Hand-over after the visit to the sack-loading contractor

They load trucks at cement and fertiliser plants and build their own equipment. They want a four-axis robot arm that runs on rails beside the truck and loads sacks, together with whatever brings the sacks to it. They will build 60 a year.

**Work**
- Sacks weigh 50 kg and measure 750 x 450 x 170 mm, with some up to 500 wide. Payload is 120 kg of sacks in the gripper.
- 600 sacks an hour.
- Their feeder drops sacks at one end of the line, 1.7 m above the floor. Up to six may be on their way at once.
- Truck beds stand at 1.2 m. The arm must serve 9 m of truck.
- From the swing axis it must place sacks 2.1 m out on the bed, and 2.5 m out with their undersides at 2 m. It must swing through 300° in all.

**Site**
- The strip beside the truck is 2.5 m wide and 18 m long, not counting the arm's swing or the control cabinet. The cabinet is theirs and travels with the arm.
- The floor allows 6.5 t installed.
- Supply is 400 V at 10 kW, and air at 6 bar.
- The hall is full of abrasive dust: IP54.
- An emergency stop must be in reach along both sides. A fence is there already.

**Upkeep**
- Gear grease must be changed on site without opening a joint.
- Their other grippers fit ISO 9409-1, size 125 with six M10, so ours must use that flange.

**Money and shop**
- The aim is €90,000 for parts and making, without the cabinet.
- They are machine builders with a plate shop and a jobbing foundry nearby. They will pay for patterns but not for permanent dies. Their longest milling stroke is 1.7 m.

The designer's answer:

**Bringing sacks to an arm that moves**

At 600 an hour, one sack at a time leaves 6 s a cycle. A quarter turn each way takes about 3 s of that, so lifting, gripping and releasing get only 3 s. With two sacks end to end the cycle is 12 s. The 120 kg payload allows two, so the gripper is double. I allow 80 kg for it, which puts 200 kg on the flange.

The sacks must follow the arm along the truck. A belt beside the track would need some 0.6 m more width, and the track, with the arms that carry the cabinet, already takes 2.24 m of the 2.5. So the belt runs between the rails and through a tunnel in the carriage. A ramp belt travels with the carriage. Its nose rides about 5 mm above the long belt and lifts sacks at 19° onto a table of 16 rollers. Two gearmotors drive the table's halves, so the first sack can wait for the second.

The long belt slides on folded 3 mm sheet. Carrying rollers every 150 mm would mean about 100 of them, which the price won't stand. The cost is friction: (300 kg of sacks + 27 kg of belt) x 9.81 x 0.4 x 0.055 m = 71 N m. The 1.5 kW gearmotor gives 120 N m. At 1.8 kN a strand the rubber lagging passes about 111 N m.

**Keeping weight off the elbow**

The shoulder stands 2,750 above the floor and 200 out from the swing axis. The lower arm is 1,150, the forearm 1,250 and the wrist offset 200.

The forearm could have its own motor at the elbow. That servo and reducer weigh 83 kg. Even with the drive rod's 35 kg or so taken off, their weight would put about 0.7 kN m more on J2. The elbow's own torque, about 3.5 at full reach, would also come back through the lower arm. That makes 4.2 more, and J2 has no room for it. So both motors sit at the shoulder. One turns the lower arm. The other turns a 400 crank, and a bowed rod passes its motion to the forearm's tail, also 400 long. Two levelling rods and a rocker keep the wrist level without a motor.

A load on the forearm then counts at J2 as if it hung from the elbow. Flange load, wrist and forearm give (200 + 55 + 85) kg x 9.81 x 1.15 m = 3.8 kN m. Lower arm and linkage bring it to an estimated 5.6. The motor gives 35 N m x 192.75 x 0.85 = 5.7 kN m, and the reducer is good for 5.9 at that speed. J3 needs (200 + 55) x 9.81 x 1.25 = 3.1 kN m plus the forearm's own weight, about 3.5 in all. It gets the same drive, so the shoulder has one kind of pedestal, motor and reducer.

J1 meets about 2,700 kg m² at full reach, by estimate. Its reducer allows 7.8 kN m for starts, so 100°/s takes 1.75 / 2.9 = 0.6 s. This reducer is hollow, because the harness rises through it. J4 has a 1.8 kW servo and an 81:1 reducer for 780 N m.

The links are ductile iron. Base, turret and pedestals are cast iron. All are sand-cast: at 60 a year eleven patterns pay, while welded boxes would need long fitting and stress relief. Sand asks for draft, cored rooms and 4 mm of stock on the seats. Passive pivots run on pairs of taper roller bearings behind lip seals, in two sizes only.

**Fingers between rollers**

Clamping a soft sack by its sides could drop it, so fingers go underneath. The rollers are 60 in diameter at a pitch of 100, which leaves gaps of 40. Fingers of 12 at the same pitch pass with 14 on each side. Each sack has two rows of seven, and the rows swing 80° to let it fall.

Half a sack at 1.5 g and half the press plate's force make about 460 N at 0.19 m, or 87 N m a row. A 63 mm air cylinder on a 68 mm lever gives 105. At the full 120 kg a row asks for 101: too close on an assumed 1.5 g, so the real acceleration must be worked out. With 50 kg sacks each finger sees 12.4 N m / 170 mm³ = 73 MPa. Stainless rod carries that, but the fatigue life of the weld at its root, loaded 300 times an hour, isn't shown and must be calculated before release. The side plates are 550 apart inside and smooth, with countersunk screws. Profiles, laser-cut plate and folded sheet make up most of the rest of the gripper, so it needs no dies.

**Straight rails from a 1.7 m mill**

With the arm stretched toward the truck, about 14 kN m of tilt over 1.18 m of gauge, plus half of the 18 kN on the carriage's blocks, puts 21 kN on one rail. I take 30 for motion. The 180 x 6 square tube spans at most 860 between feet: 30 kN x 0.86 / 4 = 6.5 kN m, or 28 MPa. The sections' bolted joints lie in the middle of such spans; their 12 mm plates and M12 bolts have yet to be checked for that moment.

The track comes in three 5 m sections, more than the mill can cut in one stroke. In each section a rail therefore sits on three welded bars of 1,640, milled one after another with the section moved along. Dowels line up the joints. Trestle, track and table frame are mostly sawn square tube, which suits both the price and the floor limit.

A small servo with a 25:1 gearbox drives a pinion on a rack. The gearbox's 260 N m over 40.5 mm gives 6.4 kN; I rate the axis at 6 kN and 0.5 m/s. Gearbox and pinion lift out through a hatch in the deck.

**A harness that twists**

Nine cables and an air hose must follow ±165° at J1. They hang free on the axis for 603 mm between a clip under the deck and one in the turret. That is 165 / 0.603 = 274° a metre, so I specify leads rated for ±360°. Leads of ±180° would need 0.92 m, which isn't there. At J4 the gripper's cable and hose make a free loop beside the column. A drag chain on the far side feeds the carriage.

**Putting it up and keeping it running**

Trestle and track go first, then the belt, carriage, table and ramp. The turret lies upside down while its reducer and the base go on. Crank and lower arm are lowered between the cheeks before the shoulder reducers are pushed in from outside. Forearm, wrist, rods and gripper follow. Each of the arm's reducers has a grease inlet on its output side and a plug on its motor side.

**Against the hand-over note**

- Payload 120 kg: met for holding, as J2's brake gives 70 N m x 192.75 = 13.5 kN m. But at full reach J2 uses an estimated 5.6 of the motor's 5.7 kN m. That pose is not for continuous work unless the parts' masses confirm the sum; failing that, J2 needs a balancer or a larger drive.
- 600 sacks an hour: to be tested.
- Sacks up to 500 wide: met in the gripper, with 25 a side. To be tested ahead of the ramp, where the guides are only about 503 apart at their narrowest; if sacks catch, their bends must be opened.
- Feeder at 1.7 m: met for height; the belt's top is at 1,597, a drop of about 0.1 m. In the 0.9 m of travel nearest the feeder it must wait, because the ramp's guides then stand where a sack lands. Six sacks on the belt: met.
- 9 m of truck: met, 10 m of travel, of which 9.1 m with the feeder running.
- Reach: met, 2.55 m on the bed and 2.79 m with sacks at 2 m. The fingers open downward, so the sacks fall the last 0.2 m.
- Swing 300°: met at the axis, with 330°. Whether the arm can pass over their cabinet depends on its height, which we must ask for.
- Strip: met, 2.24 m wide and 15.6 m long, the guides at the end of travel included.
- Mass 6.5 t: open. By estimate it is 5.7 t without their cabinet and the sacks. Sacks add up to 0.4 t, which leaves 0.4 t for the cabinet; they have yet to tell us its mass.
- 400 V: met. 10 kW: missed in peaks, to be tested as a mean. The motors' ratings add up to more, and J1's start alone ends at 7.8 kN m x 1.75 rad/s = 13.6 kW. The controller must cap it, which costs cycle time, unless they confirm that the supply bears short peaks.
- Air at 6 bar: met with 50 kg sacks, by 105 N m a row against 87.
- IP54: to be tested on drives, pivots, plugs, valves and the encoders' battery box. Left open inside the base, the battery board would lie in the dust. So a milled box of 86 x 72 closes over it behind the battery cover, with a gland for each lead; it passes the base's window of 90 x 76 with 2 to spare all round.
- Emergency stop: met, by a pull cord of about 14 m on each side and a button on the carriage.
- Grease: met for all four of the arm's reducers. The track gearbox and the conveyors' four gearmotors meet it too: they are bought with fill and drain plugs, since units without grease points would have to be opened. Through the hatch the track gearbox's plugs would be half a metre down, so they face the free hole in the carriage's far wall, 0.2 m away.
- ISO flange: met, with bolt circle, dowel and the standard's pilot of 80. A pilot of 63 would clear the reducer's screws, but their other grippers would then need an adapter plate. So the flange is 33 thick and the screws are sunk 19, which puts their heads 1 below the pilot's floor. Their counterbores cut its wall in six places, 20° each. Six lands of 28 mm stay between them, two thirds of the round, and centre a gripper.
- 60 a year, no permanent dies, 1.7 m stroke: met. The rail seats and the forearm come closest to the stroke: the seats are 1,640 long, and the forearm's outermost bores stand 1,640 apart.
- €90,000: not costed, which must be done before release. Sand patterns, sawn tube, the sliding belt and two motors for 16 rollers serve it.

design.py (build123d, millimetres) builds the pieces and their assembly, and ends with product, the parts list, where each made piece names the folder of its shop programs. Its other words: bodies: what moves as one, the first standing still; joins: how the copies of a body hold; joints: a tree, each at 0 in the pose drawn; loops: pins that close a linkage; couples: gears, screws, belts and cables; cables: drawn only; order: each copy with the way it comes from, and how far; show: about six seconds of the product at work; stands: false if it is held, hung or bolted down; mounted: what a wall, door or bench holds; yearly: how many are made in a year; spec: the ratings, loads, sizes and flows of such a product; drives: what moves each axis; tools: tool points with their payload. Part 1 of 6:

FILE: design.py
"""Rail-mounted four-axis robot that loads sacks into trucks: arm, double gripper, carriage, pick-up table, ramp, long belt and track."""
import math
from collections import namedtuple
from contextlib import contextmanager

from build123d import *


X, Y, Z = Vector(1, 0, 0), Vector(0, 1, 0), Vector(0, 0, 1)
SIDES = (1, -1)
Seat = namedtuple("Seat", "at out face steps", defaults=((),))  # a milled face of that diameter with its bores (d, depth)
Holes = namedtuple("Holes", "points out d depth kind", defaults=("clear",))  # kind: clear, sunk (for a countersunk screw of size d), ream, dowel (reamed, blind), tap (through) or blind (tapped)
Round = namedtuple("Round", "start outside inside thread", defaults=((), 0))  # a turned piece: steps (d, z of their end); thread: the pitch on its last step
Tube = namedtuple("Tube", "side wall length")
Taper = namedtuple("Taper", "name bore od width cone cup roller rollers land seal nut_d nut eye shank screw")
Plug = namedtuple("Plug", "name thread pitch reach d length")  # a round connector
Clip = namedtuple("Clip", "name d width t liner wide run arc screw hole reach end washer")  # a P-clip: wide, run and arc are the rubber's; reach and end count from the bundle's axis
Servo = namedtuple("Servo", "side corner flange length cap_d cap spigot pcd screw shaft reach key end_screw power")


def polar(r, angle):
    return (r * math.cos(math.radians(angle)), r * math.sin(math.radians(angle)))


def spot(at, out=Z, along=None):
    """The place at a point whose z looks along out."""
    return Location(Plane(at, x_dir=along or (Y if abs(out.X) > 0.9 else X), z_dir=out))


def around(at, out, pcd, count, start=0):
    return [(spot(at, out) * Pos(polar(pcd / 2, start + 360 * k / count))).position for k in range(count)]


def corners(at, out, dx, dy):
    return [(spot(at, out) * Pos(i * dx / 2, j * dy / 2)).position for i in SIDES for j in SIDES]


# ---------------------------------------------------------------- axes and pose
DECK = 2100  # the carriage's top above the floor
SHOULDER = (200, 650)  # J2 and J3, out from J1 and up from the deck
LOWER_ARM, FOREARM, WRIST_OFFSET, FLANGE_DROP = 1150, 1250, 200, 193
CRANK, TAIL_ANGLE = 400, 165  # the crank is as long as the forearm's tail and parallel to it
TAIL_PIN, FRONT_PIN, REAR_PIN = polar(CRANK, TAIL_ANGLE), polar(400, 48), polar(300, 155)
J1, J2, J3, J4 = 25, 14, -9, 5  # swing toward the truck, lean forward, forearm below level, flange
J1_RANGE, J2_RANGE, J3_RANGE, J4_RANGE, TRACK_RANGE = (-165, 165), (-40, 85), (-115, 15), (-360, 360), (-700, 9300)
J1_REDUCTION, SHOULDER_RATIO, WRIST_RATIO, TRACK_RATIO = 48, 192.75, 81, 25

# ---------------------------------------------------------------- shop standards
DRAFT, STOCK, LEAD_IN, PRESS, SLIP, K6 = 1.2, 4, 0.8, 0.06, 0.03, 0.014  # K6: what a bearing's ground journal is over size
CORE_PRINT, P7, H7 = 30, 0.04, 0.02  # P7: what a pressed bearing's seat is under size; H7: what a pilot bore or a sliding ring's seat is over
BEND_RADIUS, BEND_K = 1.5, 0.43  # in sheet thicknesses
PITCH = {3: 0.5, 4: 0.7, 5: 0.8, 6: 1, 8: 1.25, 10: 1.5, 12: 1.75, 16: 2, 20: 2.5}
CLEAR = {3: 3.4, 4: 4.5, 5: 5.5, 6: 6.6, 8: 9, 10: 11, 12: 13.5, 16: 17.5, 20: 22}
CAP_HEAD = {3: (5.5, 2.5), 4: (7, 3), 5: (8.5, 4), 6: (10, 5), 8: (13, 6), 10: (16, 8), 12: (18, 10), 16: (24, 14), 20: (30, 17)}  # ISO 4762: head, key
HEXAGON = {4: (7, 2.8, 3.2), 6: (10, 4, 5.2), 8: (13, 5.3, 6.8), 10: (16, 6.4, 8.4), 12: (18, 7.5, 10.8), 16: (24, 10, 14.8), 20: (30, 12.5, 18)}  # ISO 4017 and 4032: flats, head, nut
BONDED_SEAL, SMALL_WASHER, LARGE_WASHER, THICK_WASHER = {6: 11, 8: 14}, (10, 5.3, 1), (18, 6.4, 1.6), (45, 17, 6)  # outer diameters; ISO 7089 M5; ISO 7093 M6; DIN 6340 M16
DOWEL, DOWEL_SLIP, DOWEL_SEAT = (10, 20), 10.02, 11  # ISO 2338; the hole that it slides into; how deep it is pressed in
PRESS_STUD = (6, 20)  # its head lies flush in the sheet
SUNK_HEAD, WASHER_M12 = 2.24, (24, 13, 2.5)  # the head of ISO 10642, in diameters; ISO 7089
HOSE_CLIP = Clip("P-clip", 16, 12, 0.8, 1.5, wide=14.4, run=7, arc=294, screw=5, hole=5.3, reach=14.5, end=20.5, washer=SMALL_WASHER)  # grips hose and valve cable at both ends of J4's loop
HARNESS_CLIP = Clip("Harness clip", 35, 15, 1, 1.8, wide=17.4, run=11.4, arc=308, screw=6, hole=6.4, reach=28, end=35.5, washer=(12, 6.4, 1.6))  # squeezes J1's bundle of 36
CLIP_BEND = 1.5  # inner radius of the upper leg's bend
TAP_RUNOUT, DRILL_POINT = 3, 0.3  # pitches drilled past a blind thread; the point's height in diameters

# ---------------------------------------------------------------- pivots
SMALL = Taper("30206", 30, 62, 17.25, 16, 14, 7.6, 17, land=40, seal=7, nut_d=45, nut=7, eye=27, shank=22, screw=12)
LARGE = Taper("30210", 50, 90, 21.75, 20, 17, 9.6, 20, land=70, seal=10, nut_d=70, nut=11, eye=35, shank=45, screw=20)
EYE_GAP, NUT_PITCH, RELIEF, CAP_PILOT, CAP_CROWN = 2, 1.5, 3, 6, 7
PIN_FLANGE_D, PIN_FLANGE, PIN_PCD = 110, 10, 90
ELBOW_HUB, ELBOW_FORK, NOSE_HUB, WRIST_FORK, TAIL_FORK = 85, 145, 55, 100, 80  # half widths
UPPER_ROD_Z, ROCKER_Z, REAR_ROD_Z = -144, -210, -307  # middle planes, all on one side of the arm
STUB_BEARING, STUB_SHOULDER, CUP_SHOULDER = (70, 125, 24), 113, 10  # 6214
STUB_FLOAT = 1  # its outer ring slides, so that only the reducers locate crank and lower arm

# ---------------------------------------------------------------- bought drives
M23, M40 = Plug("Motor plug", 23, 1, 14, 28, 46), Plug("Power plug", 40, 1.5, 18, 46, 70)
BIG_SERVO = Servo(180, 232, 18, 250, 140, 50, 114.3, 200, 12, 35, 55, (10, 3.3), 8, M40)
SMALL_SERVO = Servo(130, 166, 12, 177, 92, 40, 110, 145, 8, 22, 45, (8, 3.3), 6, M23)
CARRIER_Z = 148  # output faces of the shoulder reducers
RV_BODY, RV_FLANGE_D, RV_FLANGE, RV_PCD, RV_SCREWS = 284, 325, (50, 80), 304, 16  # levels count from the output face
RV_CARRIER, RV_LENGTH, RV_PILOT, RV_OUT_PCD, RV_OUT_SCREWS, RV_SINK = 244, 112, 120, 200, 12, 18
RV_INPUT, RV_SEAL = 50, (50, 72, 8)
SWING_SEAT, SWING_TOP, SWING_CARRIER, SWING_OUT_PCD, SWING_OUT_SCREWS = 175, 258, 330, 270, 12  # levels count from the deck
SWING_BODY, SWING_FLANGE_D, SWING_FLANGE, SWING_PCD, SWING_SCREWS = 386, 456, (222, 250), 424, 16
GEAR_MODULE, PINION_TEETH, WHEEL_TEETH, BACKLASH = 2, 30, 100, 0.12
WHEEL_Z, WHEEL_WIDTH, WHEEL_WEB, WHEEL_BORE, WHEEL_PCD, GEAR_ROOM_D, GEAR_ROOM_TOP = 268, 20, 12, 76, 98, 340, 294
SUN_BEARING, TUBE_SEAL, PINION_SEAL = (70, 90, 10), (60, 80, 8), (70, 90, 10)  # 6814; the pinion's teeth pass through its seal
SWING_MOTOR_ANGLE, SWING_MOTOR_Z = 219.6, 332  # on a tooth of the wheel
SWING_MOTOR = polar(GEAR_MODULE * (PINION_TEETH + WHEEL_TEETH) / 2, SWING_MOTOR_ANGLE)
WRIST_SEAT, WRIST_MOTOR, WRIST_OUTPUT = -92, -42, -160  # levels from the wrist's pivot
HAND_BODY, HAND_FLANGE_D, HAND_FLANGE, HAND_PCD, HAND_SCREWS = 160, 189, (38, 60), 175, 12  # the wrist's reducer, from its output face
HAND_CARRIER, HAND_LENGTH, HAND_OUT_PCD, HAND_SEAL = 130, 72, 90, (35, 52, 7)
RV_CASE, SWING_CASE, HAND_CASE, RV_INPUT_REACH, HAND_INPUT_REACH = (8, 88), (184, 260), (8, 70), 140, 70
RV_GROOVE, SWING_GROOVE, HAND_GROOVE = (RV_BODY, 84), (SWING_BODY, 255), (140, 65)  # the O-rings' spigots and levels
TOOL_D, TOOL_PCD, TOOL_PILOT, PILOT_DEPTH = 160, 125, 80, 8  # ISO 9409-1-125-6-M10
TOOL_BORE, TOOL_SINK = 63, 19  # behind the pilot; the reducer's screws are sunk until their heads lie below its floor

# ---------------------------------------------------------------- base (z up from the deck)
BASE_D, BASE_RIM, BASE_TOP, BASE_WALL, BASE_CEILING, BASE_PAD_D = 620, 8, 172, 18, 146, 370
FOOT_REACH, FOOT_WIDTH, FOOT_TOP, FOOT_RIB, FOOT_SEAT = 440, 230, 32, 18, 30
FOOT_ANGLES = (45, 135, 225, 315)
FOOT_BOLTS = [(Rot(0, 0, a) * Pos(388, s * 48, FOOT_SEAT)).position for a in FOOT_ANGLES for s in SIDES]
PANEL_AT, PANEL_SIZE, PANEL_T, PANEL_SCREWS, PANEL_WINDOW = (-320, 0, 84), (266, 104), 3, (246, 84), (240, 64)
POWER_AT, POWER_FLANGE, POWER_CUT, POWER_SCREWS = (-55, 0), (113, 43), (86, 35), (103, 32)  # heavy-duty connector, size 16 B
SIGNAL_AT, SIGNAL_D, AIR_AT, AIR_D, BULKHEAD_REACH, PANEL_NUT = (84, 0), 40, (28, 14), 16, 14, {12: 17, 16: 22, 18: 24, 40: 46}  # the nuts' flats
COVER_TURN, COVER_SIZE, COVER_SCREWS, COVER_WINDOW = -90, (112, 104), (92, 84), (90, 76)  # the battery's cover, behind
BOARD_SIZE, BOARD_T, BOARD_HOLES, BOARD_HOLE_D, BOARD_PLUG, STANDOFF = (66, 60), 1.6, (58, 52), 3.2, (-21, -12.5), 10
CELL_Y, CELL_PINS, CELL_PEGS, CELL_PEG_D = 13, 52, (23.25, -6), 2.64  # holder of an AA cell
BATTERY_BOX, BOX_POCKET, BOX_SCREWS = (86, 72, 50), (72, 66, 45), (79, 48)  # it closes over the board, with its rim on the cover
BOX_HOLES = [Holes(corners((0, 0, 0), -Z, *BOX_SCREWS), -Z, 3, 8, "blind"),
             Holes([(BOARD_PLUG[0], BOARD_PLUG[1] + s * 10, BATTERY_BOX[2]) for s in SIDES], Z, 12, BATTERY_BOX[2] - BOX_POCKET[2], "tap")]  # the second for the glands
PANEL_EARTH = (21, -22)
# J1's stop is a steel pin that hangs from a sill in the turret and meets a low lug on the base. In an overrun it yields at 65 kN, bends 36 degrees
# under the 4.1 kJ of full speed, load and reach, and is then sawn off and renewed; the lug sees 50 MPa
SWING_STOP, STOP_LUG, STOP_PIN_D, STOP_SILL = 265, (74, 60, 208), 45, (210, 306, 376)  # its radius; the lug's size and top; the sill's back, underside and top
KEEPER, KEEPER_SCREWS = (30, 120, 6), 96  # the strap that the pin hangs from
# Grease goes in on each reducer's output side, through its cycloid stage, and out at plugs on the motor's side
GREASE_WAY, GREASE_ELBOW, GREASE_AT, GREASE_D = 6, (14, 22), (46, -18), 12  # the drilled ways; the height and reach of J1's elbow; its inlet on the panel
SWING_GREASE, RV_GREASE, HAND_GREASE = (100, 165), (75, 165), (50, 75)  # radius and angle of the opening in each carrier
# The harness goes down through the deck, turns up behind the portals' lintels, and twists freely on J1's axis between a clip there and one on the turret
TWIST_LEVELS, HARNESS_TURN, HARNESS_HOLE_D = (-145, 475), 55, 60  # the two clips; the radius of the turn; both holes in the deck
HANGER, CLIP_LAND = (40, 6), (5, 24)  # width and thickness of hanger and bracket; how far they reach past the bundle's axis, and their height there
CLIP_EYE = HARNESS_CLIP.d / 2 + HARNESS_CLIP.liner + HARNESS_CLIP.t
TUBE_PCD, BASE_INSIDE = 82, BASE_CEILING + 2
SWING_OUT_BOLTS = around((0, 0, BASE_INSIDE), -Z, SWING_OUT_PCD, SWING_OUT_SCREWS)
BASE_GREASE = Holes([(*polar(*SWING_GREASE), BASE_INSIDE)], -Z, 8, SWING_SEAT - BASE_INSIDE, "tap")
FOOT_SOLE = (BASE_D / 2 - 12, FOOT_REACH - 3, FOOT_WIDTH / 2 - 3)  # from, to, half width
BASE_SEATS = [*[Seat(p, -Z, 32) for p in (*SWING_OUT_BOLTS, *BASE_GREASE.points)], Seat((0, 0, BASE_INSIDE), -Z, 106),
              Seat((0, 0, SWING_SEAT + 5), Z, BASE_PAD_D + 6, [(SWING_CARRIER + H7, 5), (TUBE_SEAL[1], 5 + TUBE_SEAL[2]), (TUBE_SEAL[0] + H7, 33)]),
              *[Seat(p, Z, 46) for p in FOOT_BOLTS], Seat((0, SWING_STOP, STOP_LUG[2]), Z, 100)]
BASE_HOLES = [Holes(FOOT_BOLTS, Z, CLEAR[20], FOOT_SEAT), Holes(SWING_OUT_BOLTS, -Z, CLEAR[16], SWING_SEAT - BASE_INSIDE), BASE_GREASE,
              Holes(around((0, 0, BASE_INSIDE), -Z, TUBE_PCD, 4), -Z, 6, 14, "blind")]
COVER_OUT = Vector(polar(-1, COVER_TURN))
COVER_AT = COVER_OUT * -PANEL_AT[0] + Z * PANEL_AT[2]
PANEL_HOLES = [Holes(corners(at, out, *pattern), out, 6, 12, "blind") for at, out, pattern in ((PANEL_AT, -X, PANEL_SCREWS), (COVER_AT, COVER_OUT, COVER_SCREWS))]

# ---------------------------------------------------------------- links: x forward or along the link, y up, z across
# Outlines run anticlockwise over circles (x, y, r) and rounded corners (x, y, 0, r); plans are (x, half width).
CHEEK_IN, CHEEK_OUT, CHEEK_R, TURRET_FLOOR, TURRET_RING_D, APRON_IN, APRON_TOP = 155, 240, 178, 326, 480, 308, 482
LEVEL_PIN = (SHOULDER[0] + REAR_PIN[0], SHOULDER[1] + REAR_PIN[1])
CHEEK_FRONT = [(346, 306, 0, 30), (*SHOULDER, CHEEK_R)]
LUG_CHEEK = [*CHEEK_FRONT, (40, 775, 0, 60), (*LEVEL_PIN, 54), (-52, 680, 0, 120), (-40, 470, 0, 600), (-62, 306, 0, 24)]
PLAIN_CHEEK = [*CHEEK_FRONT, (30, 306, 0, 24)]
CHEEK_RECESS, RECESS_FRONT = 195, [(298, 334, 0, 24), (298, 462, 0, 20), (326, 498, 16), (*SHOULDER, -CHEEK_R)]
PLAIN_RECESS, LUG_RECESS = [*RECESS_FRONT, (68, 500, 16), (52, 334, 0, 24)], [*RECESS_FRONT, (22, 742, 18), (-18, 334, 0, 24)]
APRON_WINDOW, CHEEK_CABLE = (402, 130, 40), (215, 410)  # height, width and opening; the cables' hole
STOP_PIN = Round(BASE_TOP + 6 - STOP_SILL[2], [(STOP_PIN_D - 0.2, 0)])
STOP_PIN_THREAD, STOP_PIN_BORE = Holes([(0, 0, 0)], Z, 8, 16, "blind"), Holes([(SWING_STOP, STOP_SILL[1], 0)], -Y, STOP_PIN_D, STOP_SILL[2] - STOP_SILL[1])
KEEPER_HOLES = Holes([(SWING_STOP, STOP_SILL[2], s * KEEPER_SCREWS / 2) for s in SIDES], Y, 8, 16, "blind")
RING_LUG, RING_LUG_LEVEL = (44, 32, 14), 284  # at both sides and behind: width, height, and how far it stands out
SWING_MOTOR_AT = (SWING_MOTOR[0], SWING_MOTOR_Z, -SWING_MOTOR[1])
SWING_MOTOR_BOLTS = around(SWING_MOTOR_AT, Y, BIG_SERVO.pcd, 4, SWING_MOTOR_ANGLE + 45)
SWING_VENT = (-110, TURRET_FLOOR - 6, -85)  # J1's grease outlet
HARNESS_FOOT, HARNESS_FOOT_D, HARNESS_FOOT_SCREWS = (10, TURRET_FLOOR - 2, -80), 86, 25  # the spot face that the harness bracket stands on
HARNESS_FOOT_HOLES = Holes([Vector(HARNESS_FOOT) + X * x for x in (0, HARNESS_FOOT_SCREWS)], Y, 6, 14, "blind")
HARNESS_RISE = TWIST_LEVELS[1] - HARNESS_FOOT[1]
HARNESS_BRACKET_HOLE = Holes([(HARNESS_CLIP.reach, CLIP_EYE, HARNESS_RISE)], -Y, HARNESS_CLIP.screw, HANGER[1], "tap")

LOWER_HUB, LOWER_HALF, LOWER_SLOT, UPPER_SLOT, LOWER_WALL = 130, 110, (115, 55), (830, 89), 14  # slots: root, half width
LOWER_OUTLINE = [(0, 0, LOWER_HUB), (190, -82, 0, 200), (860, -66, 0, 2000), (LOWER_ARM, 0, 76), (860, 66, 0, 2000), (190, 82, 0, 200)]
LOWER_PLAN = [(-200, LOWER_HALF), (740, LOWER_HALF), (1010, 140), (1300, 140)]
LOWER_ROOM = [(145, -82 + LOWER_WALL, 0, 24), (800, -67 + LOWER_WALL, 0, 24), (800, 67 - LOWER_WALL, 0, 24), (145, 82 - LOWER_WALL, 0, 24)]
LOWER_WINDOWS, LOWER_WINDOW, CABLE_WAY = ((410, 0, 0), (685, 0, 0)), (76, 42), 76
STUB_FACE, LOWER_BOSS = 2 - LOWER_HALF, 228
HARNESS_BLOCKS, HARNESS_D = (130, 815), 30  # foam blocks hold the harness in both end walls

FORE_OUTLINE = [(0, 0, 76), (100, 50, 0, 60), (560, 35, 0, 2000), (FOREARM, 0, 60), (1085, 63, 0, 400), (520, 178, 0, 1500), (0, 190, 0, 2000), (*TAIL_PIN, 64), (-104, 46, 0, 60)]
FORE_PLAN = [(-500, 76), (-200, 76), (200, 81), (1140, 51), (1400, 51)]
FORE_ROOM = [(-245, 58, 0, 18), (100, 63, 0, 2000), (560, 47, 0, 2000), (1178, -38, 0, 18), (1178, 48, 0, 18), (1084, 51, 0, 400), (520, 166, 0, 1500), (0, 178, 0, 2000), (-245, 164, 0, 18)]
FORE_WALL, FORE_WINDOWS, FORE_WINDOW, FORE_INLET, TAIL_SLOT = 11, ((300, 114, -2), (590, 98, -8), (910, 46, -9)), (120, 44), 190, -270
HARNESS_IN, HARNESS_OUT = ((FORE_INLET, 53, 0), Vector(1, 1.5, 0)), ((*FORE_WINDOWS[2][:2], 53), Vector(1, -0.16, 1.1))  # where and how it passes the foam blocks in the forearm's wall

CRANK_WEB, CRANK_EYE = (-150, -114), 62
CRANK_OUTLINE = [(0, 0, LOWER_HUB), (CRANK, 0, CRANK_EYE + 5)]
CRANK_RIB, RIB_TOP, RIB_GAP = [(CRANK, 0, 50), (70, 160, 0, 160), (-50, 160, 0, 10), (-50, 106, 0, 10), (86, 106, 0, 10), (245, 0, 0, 100)], -56, 8  # it carries the stud's overhang round the lower arm's hub
RIB_POCKET = [(CRANK - 78, 28, 25), (215, 66, 19)]
ROD_BOW, ROD_KNEE, DRIVE_ROD_DEPTH, DRIVE_ROD_HALF = 100, 300, 46, 21
DRIVE_ROD_OUTLINE = [(0, 0, DRIVE_ROD_DEPTH), (ROD_KNEE + 8, ROD_BOW - DRIVE_ROD_DEPTH, 0, 400), (LOWER_ARM - ROD_KNEE - 8, ROD_BOW - DRIVE_ROD_DEPTH, 0, 400), (LOWER_ARM, 0, DRIVE_ROD_DEPTH),
                     (LOWER_ARM - ROD_KNEE + 8, ROD_BOW + DRIVE_ROD_DEPTH, 0, 490), (ROD_KNEE - 8, ROD_BOW + DRIVE_ROD_DEPTH, 0, 490)]
LEVEL_ROD_DEPTH, LEVEL_ROD_HALF, LEVEL_EYE = 28, 17, 48
ROD_RELIEF_AT, ROD_RELIEF_D, ROD_RELIEF_Z = (390, -84), 160, 1  # the upper rod passes over the lower arm's fork here while J3 runs into its pad
ROCKER_HALF, ROCKER_HUB, ROCKER_BOSS = 20, 60, 38
ROCKER_OUTLINE = [(0, 0, 70), (150, 140, 0, 700), (*FRONT_PIN, 48), (-90, 212, 0, 900), (*REAR_PIN, 48), (-140, 50, 0, 200)]
ROCKER_WINDOW = [(8, 104, 14), (76, 172, 16), (-84, 130, 14)]

POST_Z, WRIST_LEFT, WRIST_NOSE = (-97, -70), 97, 104
POST_OUTLINE = [(0, 0, 62), (70, -101, 0, 30), (308, -101, 0, 14), (*FRONT_PIN, 46), (130, 150, 0, 500)]
POST_WINDOW = [(92, 32, 14), (214, 30, 14), (214, 146, 14)]
WRIST_OUTLINE = [(0, 0, 60), (71, -99, 0, 28), (306, -99, 0, 12), (306, -46, 0, 12), (92, -46, 0, 30)]
GUSSET = ((274, 300), [(-60, -10), (-60, -80), (220, -80), (220, -68), (20, -52)])  # its x, and (y, z)
WRIST_CLIP = (125, -70, WRIST_LEFT)

# The shoulder's stops meet a little past the controller's limits. The pads sit on two ledges of the apron and on the lower arm's back
OVERRUN, STOP_PAD, SWING_PAD, PAD_STUD, STOP_Z, STOP_REACH = 2, (50, 20), (36, 10), (8, 12), 80, 100
ARM_PAD, ARM_PAD_REACH, ARM_PAD_SCREWS = (68, 54, 4), 91, 32  # length, width and steel back of the two hard ones that the leaning arm rests on, with 9 MPa under its full load
CRANK_LAG = (25, 156)  # how far the controller lets the crank stand behind the lower arm
FLANK = math.degrees(math.atan2(*LOWER_OUTLINE[1][1::-1]) - math.acos(LOWER_HUB / math.hypot(*LOWER_OUTLINE[1][:2])))  # where the hub's front flank looks
LEDGE_ANGLE, LEDGE_OUT, LEDGE_BACK, LEDGE_FOOT, HEEL_DROP = 90 - J2_RANGE[1] - OVERRUN + FLANK, LOWER_HUB + STOP_PAD[1] - 1, 100, 192, 160  # from the shoulder's axis
LEDGE = Pos(SHOULDER) * Rot(0, 0, LEDGE_ANGLE) * Pos(LEDGE_OUT, STOP_REACH)
HEEL = [(-70, -90, 0, 10), (36, -186, 0, 12), (LEDGE_BACK - STOP_PAD[1] + 1, -186, 0, 8), (LEDGE_BACK - STOP_PAD[1] + 1, -60, 0, 10)]  # as it stands at its stop
LOWER_HEEL, CRANK_HEEL = J2_RANGE[0] - OVERRUN - 90, -TAIL_ANGLE - J3_RANGE[1] - OVERRUN
TOE_OVERRUN = 1  # the hanging forearm meets its pad sooner, which then has 3.5 degrees of stroke before any links meet
TOE, CRANK_TOE = [(100, -70, 0, 10), (LEDGE_OUT - SWING_PAD[1], 0, 0, 60), (LEDGE_OUT - SWING_PAD[1], 124, 0, 8), (0, 124, 0, 10)], LEDGE_ANGLE - TAIL_ANGLE - J3_RANGE[0] + TOE_OVERRUN
ARM_PADS = [LEDGE * spot((0, ARM_PAD_REACH - STOP_REACH, s * STOP_Z), -X) for s in SIDES]
ARM_PAD_HOLES = Holes([(pad * Pos(s * ARM_PAD_SCREWS / 2, 0)).position for pad in ARM_PADS for s in SIDES], Vector(polar(-1, LEDGE_ANGLE)), 6, 14, "blind")
TOE_PAD = Holes([(LEDGE * Pos(0, 0, sum(CRANK_WEB) / 2)).position], ARM_PAD_HOLES.out, PAD_STUD[0], 16, "blind")
HEEL_PADS = Holes([(SHOULDER[0] + LEDGE_BACK, SHOULDER[1] - HEEL_DROP, s * STOP_Z) for s in SIDES], -X, PAD_STUD[0], 16, "blind")
BACK_ROOT, BACK_END = (Vector(mark[:2]) for mark in LOWER_OUTLINE[:3:-1])
EYES_AT_STOP = (polar(CRANK, CRANK_LAG[0] - OVERRUN)[0], LOWER_ARM + polar(CRANK, CRANK_LAG[1] + OVERRUN)[0])  # where the drive rod's eyes come down on the lower arm
ROD_PADS = Holes([BACK_ROOT + (BACK_END - BACK_ROOT) * (x - BACK_ROOT.X) / (BACK_END - BACK_ROOT).X for x in EYES_AT_STOP], Z.cross(BACK_END - BACK_ROOT).normalized(), PAD_STUD[0], LOWER_WALL + 1, "tap")

PEDESTAL_Z, MOTOR_Z = CARRIER_Z + RV_FLANGE[1], 380
PEDESTAL_H, PEDESTAL_RIM, PEDESTAL_DOME = MOTOR_Z - PEDESTAL_Z, 18, (276, 55)
PEDESTAL_ROOM = [(0, -30), (128, -30), (130, -STOCK), (126, 36), (90, 41), (84, 52), (70, 58), (64, 118), (0, 118)]
PEDESTAL_PLUGS, SEAL_DEPTH = [(0, s * 112, PEDESTAL_DOME[1]) for s in SIDES], 22  # the grease's outlet and drain


def eye_seats(at, size, half, face):
    """Cup seats from both sides, with a shoulder between them."""
    return [Seat((*at, s * half), Z * s, face, [(size.od - P7, size.seal + 1 + size.width), (size.od - CUP_SHOULDER, half + 1)]) for s in SIDES]


def fork_seats(at, half, leg, face):
    """One leg takes the pin's neck, the other its sleeve and the cap."""
    return [Seat((*at, -half), -Z, face, [(LARGE.land, leg)]), Seat((*at, half), Z, face, [(LARGE.od - P7, LARGE.seal + 2), (LARGE.land, leg)])]


def fork_holes(at, half):
    return Holes(around((*at, -half), -Z, PIN_PCD, 4, 45), -Z, 8, 18, "blind")


Stud = namedtuple("Stud", "at out size thick screw")  # the bracket's face, its thickness and the screw's length
LEVEL_STUD = Stud((*LEVEL_PIN, REAR_ROD_Z + SMALL.eye + EYE_GAP), -Z, SMALL, 64, 60)
REAR_STUD = Stud((*REAR_PIN, REAR_ROD_Z + SMALL.eye + EYE_GAP - ROCKER_Z), -Z, SMALL, 86, 70)
FRONT_STUD = Stud((*FRONT_PIN, UPPER_ROD_Z - SMALL.eye - EYE_GAP - ROCKER_Z), Z, SMALL, 55, 40)
POST_STUD = Stud((*FRONT_PIN, UPPER_ROD_Z + SMALL.eye + EYE_GAP), -Z, SMALL, 43, 30)
CRANK_STUD = Stud((CRANK, 0, -LARGE.eye - EYE_GAP), Z, LARGE, 105, 70)


def stud_head(stud):
    """How far behind the bracket's face the stud's screw bears."""
    return stud.size.shank + stud.screw - round(1.6 * stud.size.screw)


def stud_seats(stud, face):
    back, head = Vector(stud.at) - stud.out * stud.thick, CAP_HEAD[stud.size.screw][0]
    return [Seat(stud.at, stud.out, face, [(stud.size.bore, stud.size.shank + 1)]), Seat(back, -stud.out, head + 12, [(head + 6, stud.thick - stud_head(stud))])]


def stud_hole(stud):
    return Holes([Vector(stud.at) - stud.out * stud_head(stud)], -stud.out, CLEAR[stud.size.screw], stud_head(stud) - stud.size.shank - 1)


def grease_ways(r, angle, face, level, rim):
    """A nipple's thread in a hub's rim, the way in from it, and the way on to the face that the reducer's carrier lies on."""
    out = Vector(polar(1, angle))
    mouth = out * rim + Z * level
    return [Holes([mouth], out, 8, 8, "blind"), Holes([mouth], out, GREASE_WAY, rim - r), Holes([out * r + Z * face], (Z * (face - level)).normalized(), GREASE_WAY - 1, abs(face - level))]


LOWER_GREASE = grease_ways(RV_GREASE[0], RV_GREASE[1] + 120, CARRIER_Z, 130, LOWER_BOSS / 2)
CRANK_GREASE = grease_ways(RV_GREASE[0], -RV_GREASE[1], -CARRIER_Z, sum(CRANK_WEB) / 2, LOWER_HUB)
WRIST_OUTLET = -82  # the level of J4's grease plug, which a key reaches through the housing's left side
TURRET_SEATS = [Seat((0, SWING_FLANGE[1], 0), -Y, SWING_FLANGE_D + 3, [(SWING_BODY + H7, 12), (GEAR_ROOM_D, GEAR_ROOM_TOP - SWING_FLANGE[1]), (SUN_BEARING[1] - P7 / 2, 54), (TUBE_SEAL[1], 63), (TUBE_SEAL[0] + 4, 82)]),
                Seat(SWING_MOTOR_AT, Y, 146, [(BIG_SERVO.spigot, 6), (PINION_SEAL[1], SEAL_DEPTH), (PINION_SEAL[0] + 6, 40)]), *[Seat(p, Y, 38) for p in SWING_MOTOR_BOLTS],
                Seat(SWING_VENT, Y, 30), Seat(HARNESS_FOOT, Y, HARNESS_FOOT_D),
                *[Seat((*SHOULDER, s * (CHEEK_OUT - 2)), Z * s, RV_FLANGE_D + 7, [(RV_FLANGE_D + 3, CHEEK_OUT - 2 - CARRIER_Z - RV_FLANGE[0]), (RV_BODY + H7, 86)]) for s in SIDES],
                *[Seat((*CHEEK_CABLE, s * (CHEEK_OUT - 2)), Z * s, 50, [(40, CHEEK_OUT - CHEEK_RECESS)]) for s in SIDES], stud_seats(LEVEL_STUD, 86)[0]]
TURRET_HOLES = [Holes(around((0, SWING_FLANGE[1], 0), -Y, SWING_PCD, SWING_SCREWS, 11.25), -Y, 12, 26, "blind"), Holes(SWING_MOTOR_BOLTS, Y, 12, 22, "blind"),
                ARM_PAD_HOLES, TOE_PAD, HEEL_PADS, KEEPER_HOLES, HARNESS_FOOT_HOLES, Holes([SWING_VENT], Y, 8, SWING_VENT[1] - GEAR_ROOM_TOP, "tap"), stud_hole(LEVEL_STUD),
                *[Holes(around((*SHOULDER, s * (CARRIER_Z + RV_FLANGE[0])), Z * s, RV_PCD, RV_SCREWS, 11.25), Z * s, 12, 26, "blind") for s in SIDES]]
LOWER_SEATS = [Seat((0, 0, CARRIER_Z), Z, 244, [(RV_PILOT, 6)]), Seat((0, 0, STUB_FACE), -Z, 144, [(STUB_BEARING[1] + H7, STUB_BEARING[2] + STUB_FLOAT), (STUB_SHOULDER, STUB_BEARING[2] + STUB_FLOAT + 3)]),
               *fork_seats((LOWER_ARM, 0), ELBOW_FORK, 58, 128)]
LOWER_HOLES = [Holes(around((0, 0, CARRIER_Z), Z, RV_OUT_PCD, RV_OUT_SCREWS), Z, 16, 30, "blind"), fork_holes((LOWER_ARM, 0), ELBOW_FORK), ROD_PADS, *LOWER_GREASE]
FORE_SEATS = [*eye_seats((0, 0), LARGE, ELBOW_HUB, 126), *eye_seats((FOREARM, 0), LARGE, NOSE_HUB, 112), *fork_seats(TAIL_PIN, TAIL_FORK, 43, 120)]
FORE_HOLES = [fork_holes(TAIL_PIN, TAIL_FORK)]
CRANK_SEATS = [Seat((0, 0, -CARRIER_Z), -Z, 250, [(RV_PILOT, 6)]), Seat((0, 0, CRANK_WEB[1] - 2), Z, 96, [(50, 28)]), *stud_seats(CRANK_STUD, 124)]
CRANK_HOLES = [Holes(around((0, 0, -CARRIER_Z), -Z, RV_OUT_PCD, RV_OUT_SCREWS), -Z, 16, CARRIER_Z + CRANK_WEB[1], "tap"), stud_hole(CRANK_STUD)]
DRIVE_ROD_SEATS = [s for x in (0, LOWER_ARM) for s in eye_seats((x, 0), LARGE, LARGE.eye, 2 * CRANK_EYE + 4)]
REAR_ROD_SEATS = [s for x in (0, LOWER_ARM) for s in eye_seats((x, 0), SMALL, SMALL.eye, 2 * LEVEL_EYE + 4)]
UPPER_ROD_SEATS = [s for x in (0, FOREARM) for s in eye_seats((x, 0), SMALL, SMALL.eye, 2 * LEVEL_EYE + 4)]
ROCKER_SEATS = [*eye_seats((0, 0), LARGE, LARGE.eye, 2 * ROCKER_HUB + 4), *stud_seats(FRONT_STUD, 82), *stud_seats(REAR_STUD, 82)]
ROCKER_HOLES = [stud_hole(FRONT_STUD), stud_hole(REAR_STUD)]
WRIST_SEATS = [*fork_seats((0, 0), WRIST_FORK, 43, 118), *stud_seats(POST_STUD, 82), Seat((WRIST_OFFSET, WRIST_SEAT, 0), -Y, 204, [(HAND_BODY + H7, WRIST_MOTOR - WRIST_SEAT + 1)])]
WRIST_HOLES = [fork_holes((0, 0), WRIST_FORK), stud_hole(POST_STUD), Holes(around((WRIST_OFFSET, WRIST_SEAT, 0), -Y, HAND_PCD, HAND_SCREWS, 15), -Y, 8, 18, "blind"),
               Holes([WRIST_CLIP], Z, 5, 12, "blind"), Holes([(WRIST_OFFSET, WRIST_OUTLET, WRIST_LEFT)], Z, 12, WRIST_LEFT - HAND_BODY / 2)]
PEDESTAL_SEATS = [Seat((0, 0, 0), -Z, RV_FLANGE_D + 6, [(RV_BODY + H7, 9)]), Seat((0, 0, PEDESTAL_H), Z, BIG_SERVO.corner + 10, [(BIG_SERVO.spigot, 6), (RV_SEAL[1], SEAL_DEPTH), (RV_INPUT + 4, 36)]),
                  *[Seat(p, Z, 24) for p in around((0, 0, PEDESTAL_RIM), Z, RV_PCD, RV_SCREWS, 11.25)]]
PEDESTAL_HOLES = [Holes(around((0, 0, 0), -Z, RV_PCD, RV_SCREWS, 11.25), -Z, CLEAR[12], PEDESTAL_RIM + 3), Holes(around((0, 0, PEDESTAL_H), Z, BIG_SERVO.pcd, 4, 45), Z, 12, 22, "blind"),
                  Holes(PEDESTAL_PLUGS, Z, 8, 19, "tap")]


def journal(size, start, seat):
    """From a shoulder at start: the cones' seat, a relief, and the thread for a locknut that bears at seat."""
    return [(size.land, start), (size.bore + K6, seat - RELIEF + 0.5), (size.bore - 2.4, seat + 0.5), (size.bore, seat + size.nut + 3)]


def cone_back(size, half):
    return half - size.seal - 1


def stud_steps(size):
    """About the middle of the eye that it carries."""
    face, back = -size.eye - EYE_GAP, cone_back(size, size.eye)
    return Round(face - size.shank, [(size.bore - SLIP, face), *journal(size, -back, back)], thread=NUT_PITCH)


def stud_thread(size):
    return Holes([(0, 0, stud_steps(size).start)], -Z, size.screw, 2 * size.screw, "blind")


def pin_steps(hub, fork):
    neck, *rest = journal(LARGE, -cone_back(LARGE, hub), cone_back(LARGE, fork))
    return Round(-fork - PIN_FLANGE, [(PIN_FLANGE_D, -fork), (LARGE.land - SLIP, neck[1]), *rest], thread=NUT_PITCH)


def pin_holes(fork):
    return Holes(around((0, 0, -fork - PIN_FLANGE), -Z, PIN_PCD, 4, 45), -Z, CLEAR[8], PIN_FLANGE)


def sleeve_steps(length):
    return Round(0, [(LARGE.land - SLIP, length)], [(LARGE.bore + SLIP, length)])


def cap_steps(size):
    """From its crown to the pilot that is pressed into the eye; z = 0 is the eye's face."""
    return Round(-CAP_CROWN, [(size.od + 10, 0), (size.od - P7 + PRESS, CAP_PILOT)], [(0, -4), (size.od - 9, CAP_PILOT)])


ROCKER_NUT = ROCKER_Z - cone_back(LARGE, LARGE.eye)
ELBOW_SHAFT = Round(ROCKER_NUT - LARGE.nut - 3, [(LARGE.bore, ROCKER_NUT - 0.5), (LARGE.bore - 2.4, ROCKER_NUT + RELIEF - 0.5), (LARGE.bore + K6, ROCKER_Z + cone_back(LARGE, LARGE.eye)),
                                                 (LARGE.land, -ELBOW_FORK - PIN_FLANGE), *pin_steps(ELBOW_HUB, ELBOW_FORK).outside], thread=NUT_PITCH)
CRANK_STUB = Round(CRANK_WEB[1] - 27, [(50 + PRESS, CRANK_WEB[1] - 2), (82, STUB_FACE), (STUB_BEARING[0] + K6, STUB_FACE + STUB_BEARING[2])])
CABLE_TUBE = Round(BASE_INSIDE - 8, [(100, BASE_INSIDE), (TUBE_SEAL[0] - SLIP, TURRET_FLOOR + 4)], [(50, TURRET_FLOOR + 4)])
CABLE_TUBE_HOLES = Holes(around((0, 0, CABLE_TUBE.start), -Z, TUBE_PCD, 4), -Z, CLEAR[6], 8)
PINION_Z, PINION_WIDTH, PINION_SCREW, PINION_CAP = 266, 24, 31, (45, 7)  # the cap keeps the grease out of the keyway
PINION = Round(0, [(GEAR_MODULE * (PINION_TEETH + 2), PINION_WIDTH), (RV_INPUT, 58)], [PINION_CAP, (BIG_SERVO.shaft + 0.02, 58)])
PINION_HOLES = Holes([(0, RV_INPUT / 2, PINION_SCREW)], Y, 6, 9, "tap")
SEAL_RING = Round(PINION_SCREW + 9, [(PINION_SEAL[0], PINION.outside[-1][1])], [(RV_INPUT - SLIP, PINION.outside[-1][1])])  # pressed on after hobbing
WHEEL = Round(0, [(GEAR_MODULE * (WHEEL_TEETH + 2), WHEEL_WIDTH)], [(WHEEL_BORE + SLIP, WHEEL_WEB), (160, WHEEL_WIDTH)])
WHEEL_HOLES = Holes(around((0, 0, WHEEL_WEB), Z, WHEEL_PCD, 6), Z, CLEAR[8], WHEEL_WEB)
MOTOR_FLANGE_RIM = WRIST_OUTPUT + HAND_FLANGE[1]
MOTOR_FLANGE = Round(MOTOR_FLANGE_RIM, [(HAND_FLANGE_D, WRIST_SEAT), (HAND_BODY - SLIP, WRIST_MOTOR)],
                     [(140, MOTOR_FLANGE_RIM + 24), (HAND_SEAL[0] + 4, WRIST_MOTOR - 18), (HAND_SEAL[1], WRIST_MOTOR - 6), (SMALL_SERVO.spigot, WRIST_MOTOR)])
MOTOR_FLANGE_HOLES = [Holes(around((0, 0, MOTOR_FLANGE_RIM), -Z, HAND_PCD, HAND_SCREWS, 15), -Z, CLEAR[8], 8), Holes(around((0, 0, WRIST_MOTOR), Z, SMALL_SERVO.pcd, 4, 45), Z, 8, 16, "blind"),
                      Holes([(0, -HAND_BODY / 2, WRIST_OUTLET)], -Y, 8, 10, "tap")]
TOOL_T = FLANGE_DROP + WRIST_OUTPUT
TOOL_PLAY, GRIPPER_SLIP = 0.25, 10.1  # round the carrier, and the holes that the gripper's dowels slide into: room for the scatter of the dowels' places
TOOL_FLANGE = Round(0, [(TOOL_D, TOOL_T + 4)], [(TOOL_PILOT, PILOT_DEPTH), (TOOL_BORE, TOOL_T), (HAND_CARRIER + TOOL_PLAY, TOOL_T + 4)])
TOOL_SEATS = [Seat(p, -Z, 0, [(18, TOOL_SINK)]) for p in around((0, 0, 0), -Z, HAND_OUT_PCD, 6, 30)]
TOOL_HOLES = [Holes(around((0, 0, TOOL_SINK), -Z, HAND_OUT_PCD, 6, 30), -Z, CLEAR[10], TOOL_T - TOOL_SINK), Holes(around((0, 0, 0), -Z, TOOL_PCD, 6), -Z, 10, 16, "blind"),
              Holes(around((0, 0, 0), -Z, TOOL_PCD, 1, 30), -Z, DOWEL[0], DOWEL_SEAT + 1, "dowel"), Holes(around((0, 0, TOOL_T), Z, HAND_OUT_PCD, 1), Z, DOWEL[0], DOWEL_SEAT + 1, "dowel")]
TOOL_GREASE = grease_ways(*HAND_GREASE, TOOL_T, TOOL_T - 9, TOOL_D / 2)

# ---------------------------------------------------------------- gripper (x along it, z up from the tool face)
COLUMN_D, COLUMN_H, COLUMN_PCD, COLUMN_FLANGE, COLUMN_PORT = 100, 135, 76, 14, 25
COLUMN = Round(-COLUMN_H, [(COLUMN_D, -COLUMN_FLANGE), (TOOL_D, 0), (TOOL_PILOT - 3 * SLIP, 5)], [(50, 5)])
COLUMN_HOLES = [Holes(around((0, 0, 0), Z, TOOL_PCD, 6), Z, CLEAR[10], COLUMN_FLANGE), Holes(around((0, 0, 0), Z, TOOL_PCD, 1, -30), Z, GRIPPER_SLIP, COLUMN_FLANGE, "ream"),
                Holes(around((0, 0, -COLUMN_H), -Z, COLUMN_PCD, 6), -Z, 10, 22, "blind"), Holes(around((0, 0, -COLUMN_H), -Z, COLUMN_PCD, 2, 90), -Z, DOWEL[0], DOWEL_SEAT + 1, "dowel"),
                Holes([(COLUMN_D / 2, 0, -COLUMN_H / 2)], X, COLUMN_PORT, 32)]
PROFILE, PROFILE_SLOT = (40, 80), [(4.1, 0), (4.1, 4.3), (10, 4.3), (10, 7), (5, 12)]  # slot 8: (across, deep)
SPINE, SPINE_Y, CROSSBAR, SACK_X, CROSSBAR_X = 1400, 90, 570, 400, 280
SPINE_CAP, CAP_PEG = (4, 14), (6.6, 10)  # the end caps' thickness and middle hole; their pegs go into the profile's cores
HEAD_PLATE, HEAD_SCREWS, BRIDGE, BRIDGE_SCREWS = (320, 220, 10), (-135, -45, 45, 135), (96, 220, 6), 60
SPINE_TOP = -COLUMN_H - HEAD_PLATE[2]
HEAD_PLATE_HOLES = [Holes(around((0, 0, HEAD_PLATE[2]), Z, COLUMN_PCD, 2, 90), Z, GRIPPER_SLIP, HEAD_PLATE[2], "ream"), Holes([(-80, -66, HEAD_PLATE[2])], Z, 5, HEAD_PLATE[2], "tap")]
CLAMP_PLATE = (PROFILE[0], PROFILE[0], 10)  # spreads a screw's force over the profile's whole width
CROSSBAR_TOP, JAW_TOP = SPINE_TOP - PROFILE[1], SPINE_TOP - 2 * PROFILE[1]
CROSSBAR_HOLES = Holes([(0, PROFILE[1] / 2, CROSSBAR / 2 + s * SPINE_Y) for s in SIDES], Y, CLEAR[8], PROFILE[1])
# a jaw: x along it, y up from the finger shaft, z inward from the side plate's outer face
JAW_Y, JAW_LENGTH, JAW_HEIGHT, JAW_SKIRT, JAW_LIP, JAW_T, JAW_SCREW = 281, 660, 180, 28, 52, 6, 36  # the smooth inner faces clear a sack of 500 by 25 a side
JAW_WINDOWS, JAW_WINDOW, JAW_BLOCKS, SHAFT_D, SHAFT_OUT, SHAFT_LENGTH = (-250, -110, 110, 250), (58, 86, 84), (-250, -150, 150, 250), 25, 20, 640
BLOCK, BLOCK_SCREWS, BLOCK_PLAY = (50, 56), 38, 0.2
BLOCK_HOLES = Holes([(0, s * BLOCK_SCREWS / 2, 0) for s in SIDES], Z, CLEAR[6], SHAFT_OUT)
FINGERS, FINGER_PITCH, FINGER_D, FINGER_DROP, FINGER_BEND, FINGER_LENGTH, FINGER_TIP = 7, 100, 12, 45, 24, 235, 2
FINGER_SEAT = 1  # each finger stands on a spot face this deep and is TIG-welded all round in a jig, with a fillet of 4 and dressed toes
FINGER_ROOT = SHAFT_D / 2 - FINGER_SEAT
FINGER_XS = [FINGER_PITCH * (k - FINGERS // 2) for k in range(FINGERS)]
SHAFT_PINS = [(s * (JAW_BLOCKS[-1] + BLOCK[0] / 2 + 2.3), SHAFT_D / 2, 0) for s in SIDES]
FINGER_SHAFT_HOLES = Holes(SHAFT_PINS, Y, 4, SHAFT_D, "ream")
JAW_SWING, LEVER, LEVER_ANGLE, LEVER_X, LEVER_T = 80, 68, 18, 22, 10
PIVOT_D, PIVOT_SHOULDER, PIVOT_THREAD = 12, 20, (10, 16)  # shoulder screw ISO 7379
PIVOT_BUSH, PIVOT_EYE = 14, 16  # a wrapped bush is pressed into each eye and bears 16 MPa at most; the eye's radius
CYLINDER_PIVOT, CYLINDER_D, CYLINDER_BORE, CYLINDER_STROKE, CYLINDER_PORTS, CLEVIS = (320, -84), 70, 63, 80, (38, 186), 26
LEVER_PIN = (polar(LEVER, JAW_SWING - LEVER_ANGLE)[1], -SHAFT_OUT - polar(LEVER, JAW_SWING - LEVER_ANGLE)[0])  # (y, z), fingers open
CYLINDER_SHUT = math.dist(CYLINDER_PIVOT, LEVER_PIN)
BRACKET_SCREWS = (60, 105, 145)
BRACKET_OUTLINE = [(0, 48, 0), (19, 48, 0, 8), (19, 126, 0), (25, 170, 0), (25, 305, 0, 10), (-CYLINDER_PIVOT[1], CYLINDER_PIVOT[0], PIVOT_EYE), (0, 352, 0, 14)]
BRACKET_HOLES = [Holes([(0, y, LEVER_T / 2) for y in BRACKET_SCREWS], -X, 5, 13, "blind"), Holes([(-CYLINDER_PIVOT[1], CYLINDER_PIVOT[0], LEVER_T)], Z, PIVOT_BUSH, LEVER_T, "ream")]

LEVER_HOLES = Holes([(LEVER, 0, LEVER_T)], Z, PIVOT_BUSH, LEVER_T, "ream")
JAW_HOLES = [Holes([(x, s * BLOCK_SCREWS / 2, JAW_T) for x in JAW_BLOCKS for s in SIDES], Z, 6, JAW_T, "sunk"), Holes([(LEVER_X, y, JAW_T) for y in BRACKET_SCREWS], Z, 5, JAW_T, "sunk")]
PRESS_PLATE, PRESS_BODY, PRESS_STROKE, PRESS_SCREWS, PRESS_RODS = (440, 160, 22, 2), (84, 36, 171), 125, (70, 22), 54  # for sacks 70 to 190 thick
VALVE_X, VALVE, VALVE_SCREWS, PRESS_PORTS = -85, (64, 100, 96), 116, (24, 140)
REED, REED_AT = (22, 8), (64, 26)  # a reed switch's length and height; where the first sits on a finger and on a press cylinder

# ---------------------------------------------------------------- track (y along it; x counts from the belt's middle)
LINE_X = -270
TRACK_START, SECTION, SECTIONS, BAY, STATIONS = -5000, 5000, 3, 2500, (-820, 0, 820)
BAYS = [TRACK_START + BAY * (k + 0.5) for k in range(SECTIONS * SECTION // BAY)]
TRESTLE_TOP, TRESTLE_X, TRESTLE_LEGS, TRESTLE_TIE_Z, FLOOR_PLATE = 1190, 730, (-900, 0, 900), 480, (200, 10)
TRESTLE_PAD = (70, 20, 300)  # flat bar under each foot of the track
TRESTLE_RAIL, TRESTLE_LEG = Tube(100, 5, 1900), Tube(100, 5, TRESTLE_TOP - TRESTLE_PAD[1] - 100 - FLOOR_PLATE[1])
TRESTLE_RAIL_Z = TRESTLE_TOP - TRESTLE_PAD[1] - TRESTLE_RAIL.side / 2
RAILING, RAILING_START = Tube(40, 3, 5950), (-930, 4050, 1565)
RAILING_POST, RAILING_ARM = Tube(40, 3, RAILING_START[2] - TRESTLE_RAIL_Z + 10), Tube(40, 3, -RAILING_START[0] - TRESTLE_X - 70)
TRESTLE_CROSS, TRESTLE_TIE = Tube(60, 4, 2 * TRESTLE_X - 100), Tube(60, 4, 800)
GAUGE, BEAM_TOP, JOINT_PLATE, JOINT_BOLTS = 590, 1390, (270, 190, 12), [(s * 115, z) for s in SIDES for z in (-60, 0, 60)]
TRACK_BEAM, SLEEPER, SLEEPER_TOP = Tube(180, 6, SECTION - 2 * JOINT_PLATE[2]), Tube(100, 5, 2 * GAUGE - 180), 1350
JOINT_DOWELS = Holes([(s * JOINT_BOLTS[0][0], s * 30, JOINT_PLATE[2]) for s in SIDES], Z, DOWEL[0], JOINT_PLATE[2], "ream")  # they keep the seats in line
RAIL_SEAT, RAIL_SEAT_X, SEAT_SKIM = (120, 16), 560, 4  # milled on the welded section, which leaves a shoulder for each rail and for the rack
SEAT_LENGTH, SEAT_PITCH = 1640, 1680  # three bars to a section, each as long as one pass of the mill
RAIL_Z, RAIL_SPAN, RAIL_PITCH = BEAM_TOP + RAIL_SEAT[1] - SEAT_SKIM, (-4280, 9800), 80  # long enough for the buffers' whole stroke
RAIL, RUNNER, RUNNER_HOLES = (34, 29, 25), (100, 138, 48), (82, 62)  # profile rail 35 with long flanged blocks
RACK_SPAN, RACK, RACK_PITCH, TRACK_PINION_D, RACK_X = (-1000, 9500), (26, 29), 120, 81, 516  # module 3, 27 teeth
DRIVE_X = -(RACK_X - RACK[0] / 2 - TRACK_PINION_D / 2 - 0.1)  # as set, for 0.07 of backlash
TRACK_FOOT, FOOT_HOLES, FOOT_HOLE_D, FOOT_HOLE_X = (100, 230, 115, 8), 120, 28, TRESTLE_X - GAUGE - TRACK_BEAM.side / 2  # a section can be set 6 each way
PAD_HOLES = Holes([(0, -TRESTLE_PAD[1] / 2, TRESTLE_PAD[2] / 2 + s * FOOT_HOLES / 2) for s in SIDES], -Y, 16, TRESTLE_PAD[1], "tap")
BUFFER, BUFFER_POST, BUFFER_Z = (80, 120), (40, 80, 155), 115  # a pair takes the train's 360 J at full speed in 60 of its 90 of stroke
BUFFER_HOLE = Holes([(0, BUFFER_POST[1] / 2, BUFFER_Z)], Y, 12, 26, "blind")
LIMIT_X, LIMIT_CAM, LIMIT_SWITCH, LIMIT_GAP = 637, (20, 25, 150), (18, 80), 4  # a switch in the carriage meets a cam at each end of the travel
TROUGH, TROUGH_X, TROUGH_Z, TROUGH_START, TROUGH_LENGTH = (112, 100), -830, 1320, -1550, 2650  # the drag chain's trough, on the far side, guides both its runs
TROUGH_YS = [TROUGH_START + TROUGH_LENGTH * (k + 0.5) for k in range(4)]
GLIDE_BAR, OUTLET_D, OUTLET_X = (25, 3), 80, 55 - TROUGH_LENGTH / 2  # past the fixed end two angles carry the upper run, and the lines leave between them through the floor
TROUGH_BRACKET, TROUGH_SPAN, TROUGH_STUDS = (60, 8, 200), 1600, 60
TROUGH_HOLES = Holes(corners((0, 0, PANEL_T), Z, TROUGH_SPAN, TROUGH_STUDS), Z, PRESS_STUD[0], PANEL_T)
TROUGH_BRACKET_HOLES = Holes([(0, TROUGH_BRACKET[1] / 2, -TROUGH_X - GAUGE - TRACK_BEAM.side / 2 + s * TROUGH_STUDS / 2) for s in SIDES], Y, PRESS_STUD[0] + 2, TROUGH_BRACKET[1])
CHAIN_END, CHAIN_BEND, CHAIN_SPARE = (100, 60, 40, 5), 125, 480  # its end link: width, length, height, plate; its radius; what stays straight at the end of the travel
CHAIN_TOW, CHAIN_BRACKET = 166, (50, 5)  # the moving end is lowered to this height, so that the upper run glides; its bracket's reach and thickness
SWITCH_PLATE, CORD_Z, CORD_DROP, CORD_OUT, CORD_REACH, TRACK_BOX_AT = (260, 80, 10), 1000, 22, 35, 56, (BAYS[3], 800)  # the stop cords along both sides, and the track's terminal box


def screw_row(pitch):
    count = math.ceil(SEAT_LENGTH / pitch)
    return [SEAT_LENGTH / 2 + pitch * (k - (count - 1) / 2) for k in range(count)]


def screws_within(span, pitch):
    return [y for k in range(SECTIONS) for bar in SEAT_YS for at in screw_row(pitch) if span[0] < (y := TRACK_START + k * SECTION + bar + at) < span[1]]


def beam_holes(seat_holes, shift):
    """Where the tap drill of a seat goes on through the beam's wall."""
    return Holes([(x + shift, -TRACK_BEAM.side / 2, bar + y - JOINT_PLATE[2]) for bar in SEAT_YS for x, y, _ in seat_holes.points], -Y, seat_holes.d - PITCH[seat_holes.d], TRACK_BEAM.wall)


SEAT_YS = range(0, SECTION, SEAT_PITCH)
RAIL_SCREWS, RACK_SCREWS = screws_within(RAIL_SPAN, RAIL_PITCH), screws_within(RACK_SPAN, RACK_PITCH)
RAIL_OFFSET, RACK_OFFSET, SEAT_FLOOR = GAUGE - RAIL_SEAT_X, RAIL_SEAT_X - RACK_X, RAIL_Z - BEAM_TOP
RAIL_SEAT_HOLES = Holes([(RAIL_OFFSET, y, SEAT_FLOOR) for y in screw_row(RAIL_PITCH)], Z, 8, SEAT_FLOOR, "tap")
RACK_SEAT_HOLES = Holes([(x, y, SEAT_FLOOR) for x, pitch in ((-RAIL_OFFSET, RAIL_PITCH), (RACK_OFFSET, RACK_PITCH)) for y in screw_row(pitch)], Z, 8, SEAT_FLOOR, "tap")
TRACK_BEAM_HOLES, RACK_BEAM_HOLES = beam_holes(RAIL_SEAT_HOLES, -RAIL_OFFSET), beam_holes(RACK_SEAT_HOLES, RAIL_OFFSET)
RAIL_SEAT_LAND, RACK_SEAT_LAND = (-RAIL_SEAT[0] / 2, RAIL_OFFSET - RAIL[0] / 2), (RAIL[0] / 2 - RAIL_OFFSET, RACK_OFFSET - RACK[0] / 2)  # what the mill leaves standing

# ---------------------------------------------------------------- carriage
CARRIAGE, DECK_T, WALL_T, SOLE, WELD_LAND = (1340, 800), 23, 10, (310, 25), 8
DECK_SKIM, SOLE_SKIM = 2, 5  # milled off the welded deck, and off soles and shoes where the runner blocks sit
DRIVE_SOLE_EDGE, SOLE_EDGE = GAUGE - RUNNER[0] / 2, GAUGE - RUNNER[0] / 2 - 5  # the rack side's blocks lie against their edge; all others settle to their rail
SOLE_Z = RAIL_Z + RUNNER[2]
WALL_Z = SOLE_Z + SOLE[1] - SOLE_SKIM
WALL_H, LIMIT_TIP = DECK - DECK_T - WALL_Z, BEAM_TOP + LIMIT_CAM[1] + LIMIT_GAP - WALL_Z
PORTAL_X, PORTAL_Y, TUNNEL = CARRIAGE[0] / 2 - WELD_LAND, CARRIAGE[1] / 2 - WELD_LAND, (366, 400)
PORTAL_HOLES, PORTAL_HOLE_D, WALL_HOLES, WALL_HOLE_D = [(525, 120), (525, 425)], 110, [(-172, 137), (172, 137)], 130
CARRIAGE_RUNNERS, HATCH, HATCH_SCREWS = (-300, 300), 220, 250  # the hatch over the track drive
RUNNER_SCREWS = [p for s in SIDES for y in CARRIAGE_RUNNERS for p in corners((s * GAUGE, y, 0), Z, *RUNNER_HOLES)]
ACCESS_D, DECK_LEAD = 20, (-LINE_X - 120, 150)  # a capped hole in the deck over each of these; the battery lead's way to the track servo
HARNESS_HOLES, HANGER_DROP = [(-LINE_X - x, 0) for x in (0, 2 * HARNESS_TURN)], -DECK_T - TWIST_LEVELS[0]
HANGER_HOLES = Holes([(s * (HARNESS_TURN - HARNESS_CLIP.reach), HANGER_DROP, HANGER[1]) for s in SIDES], Z, HARNESS_CLIP.screw, HANGER[1], "tap")
SOLE_DRAINS = [(480, y) for y in (-340, -150, 150, 340)]
CABINET_ARM, CABINET_ARM_Y = Tube(60, 4, 700), 330  # the control cabinet rides on two of them, and the front one tows the drag chain
CHAIN_FLOOR, CHAIN_ANCHOR = TROUGH_Z + PANEL_T, TROUGH_START + 2 * TROUGH_LENGTH - CHAIN_END[1] / 2 - 5
CHAIN_TOP = CHAIN_FLOOR + 2 * CHAIN_BEND + CHAIN_END[2]
CHAIN_DROP = CHAIN_TOP - CHAIN_FLOOR - CHAIN_TOW
CABINET_ARM_HOLES = [Holes([(0, CABINET_ARM.side / 2, -TROUGH_X - PORTAL_X + s * TROUGH_STUDS / 2) for s in SIDES], Y, CLEAR[6], CABINET_ARM.side),
                     Holes([(0, CABINET_ARM.side / 2, z) for z in (300, 650)], Y, CLEAR[10], CABINET_ARM.side)]
GEARBOX_D, GEARBOX_H, GEARBOX_PILOT, GEARBOX_PCD, GEARBOX_SHAFT = 120, 175, 80, 104, 32
GEARBOX_PLUGS, PLUG_WAY = (80, 130), Vector(WALL_T / 2 - PORTAL_X - DRIVE_X, WALL_HOLES[1][0], 0).normalized()  # its grease plugs face the free hole in the far wall
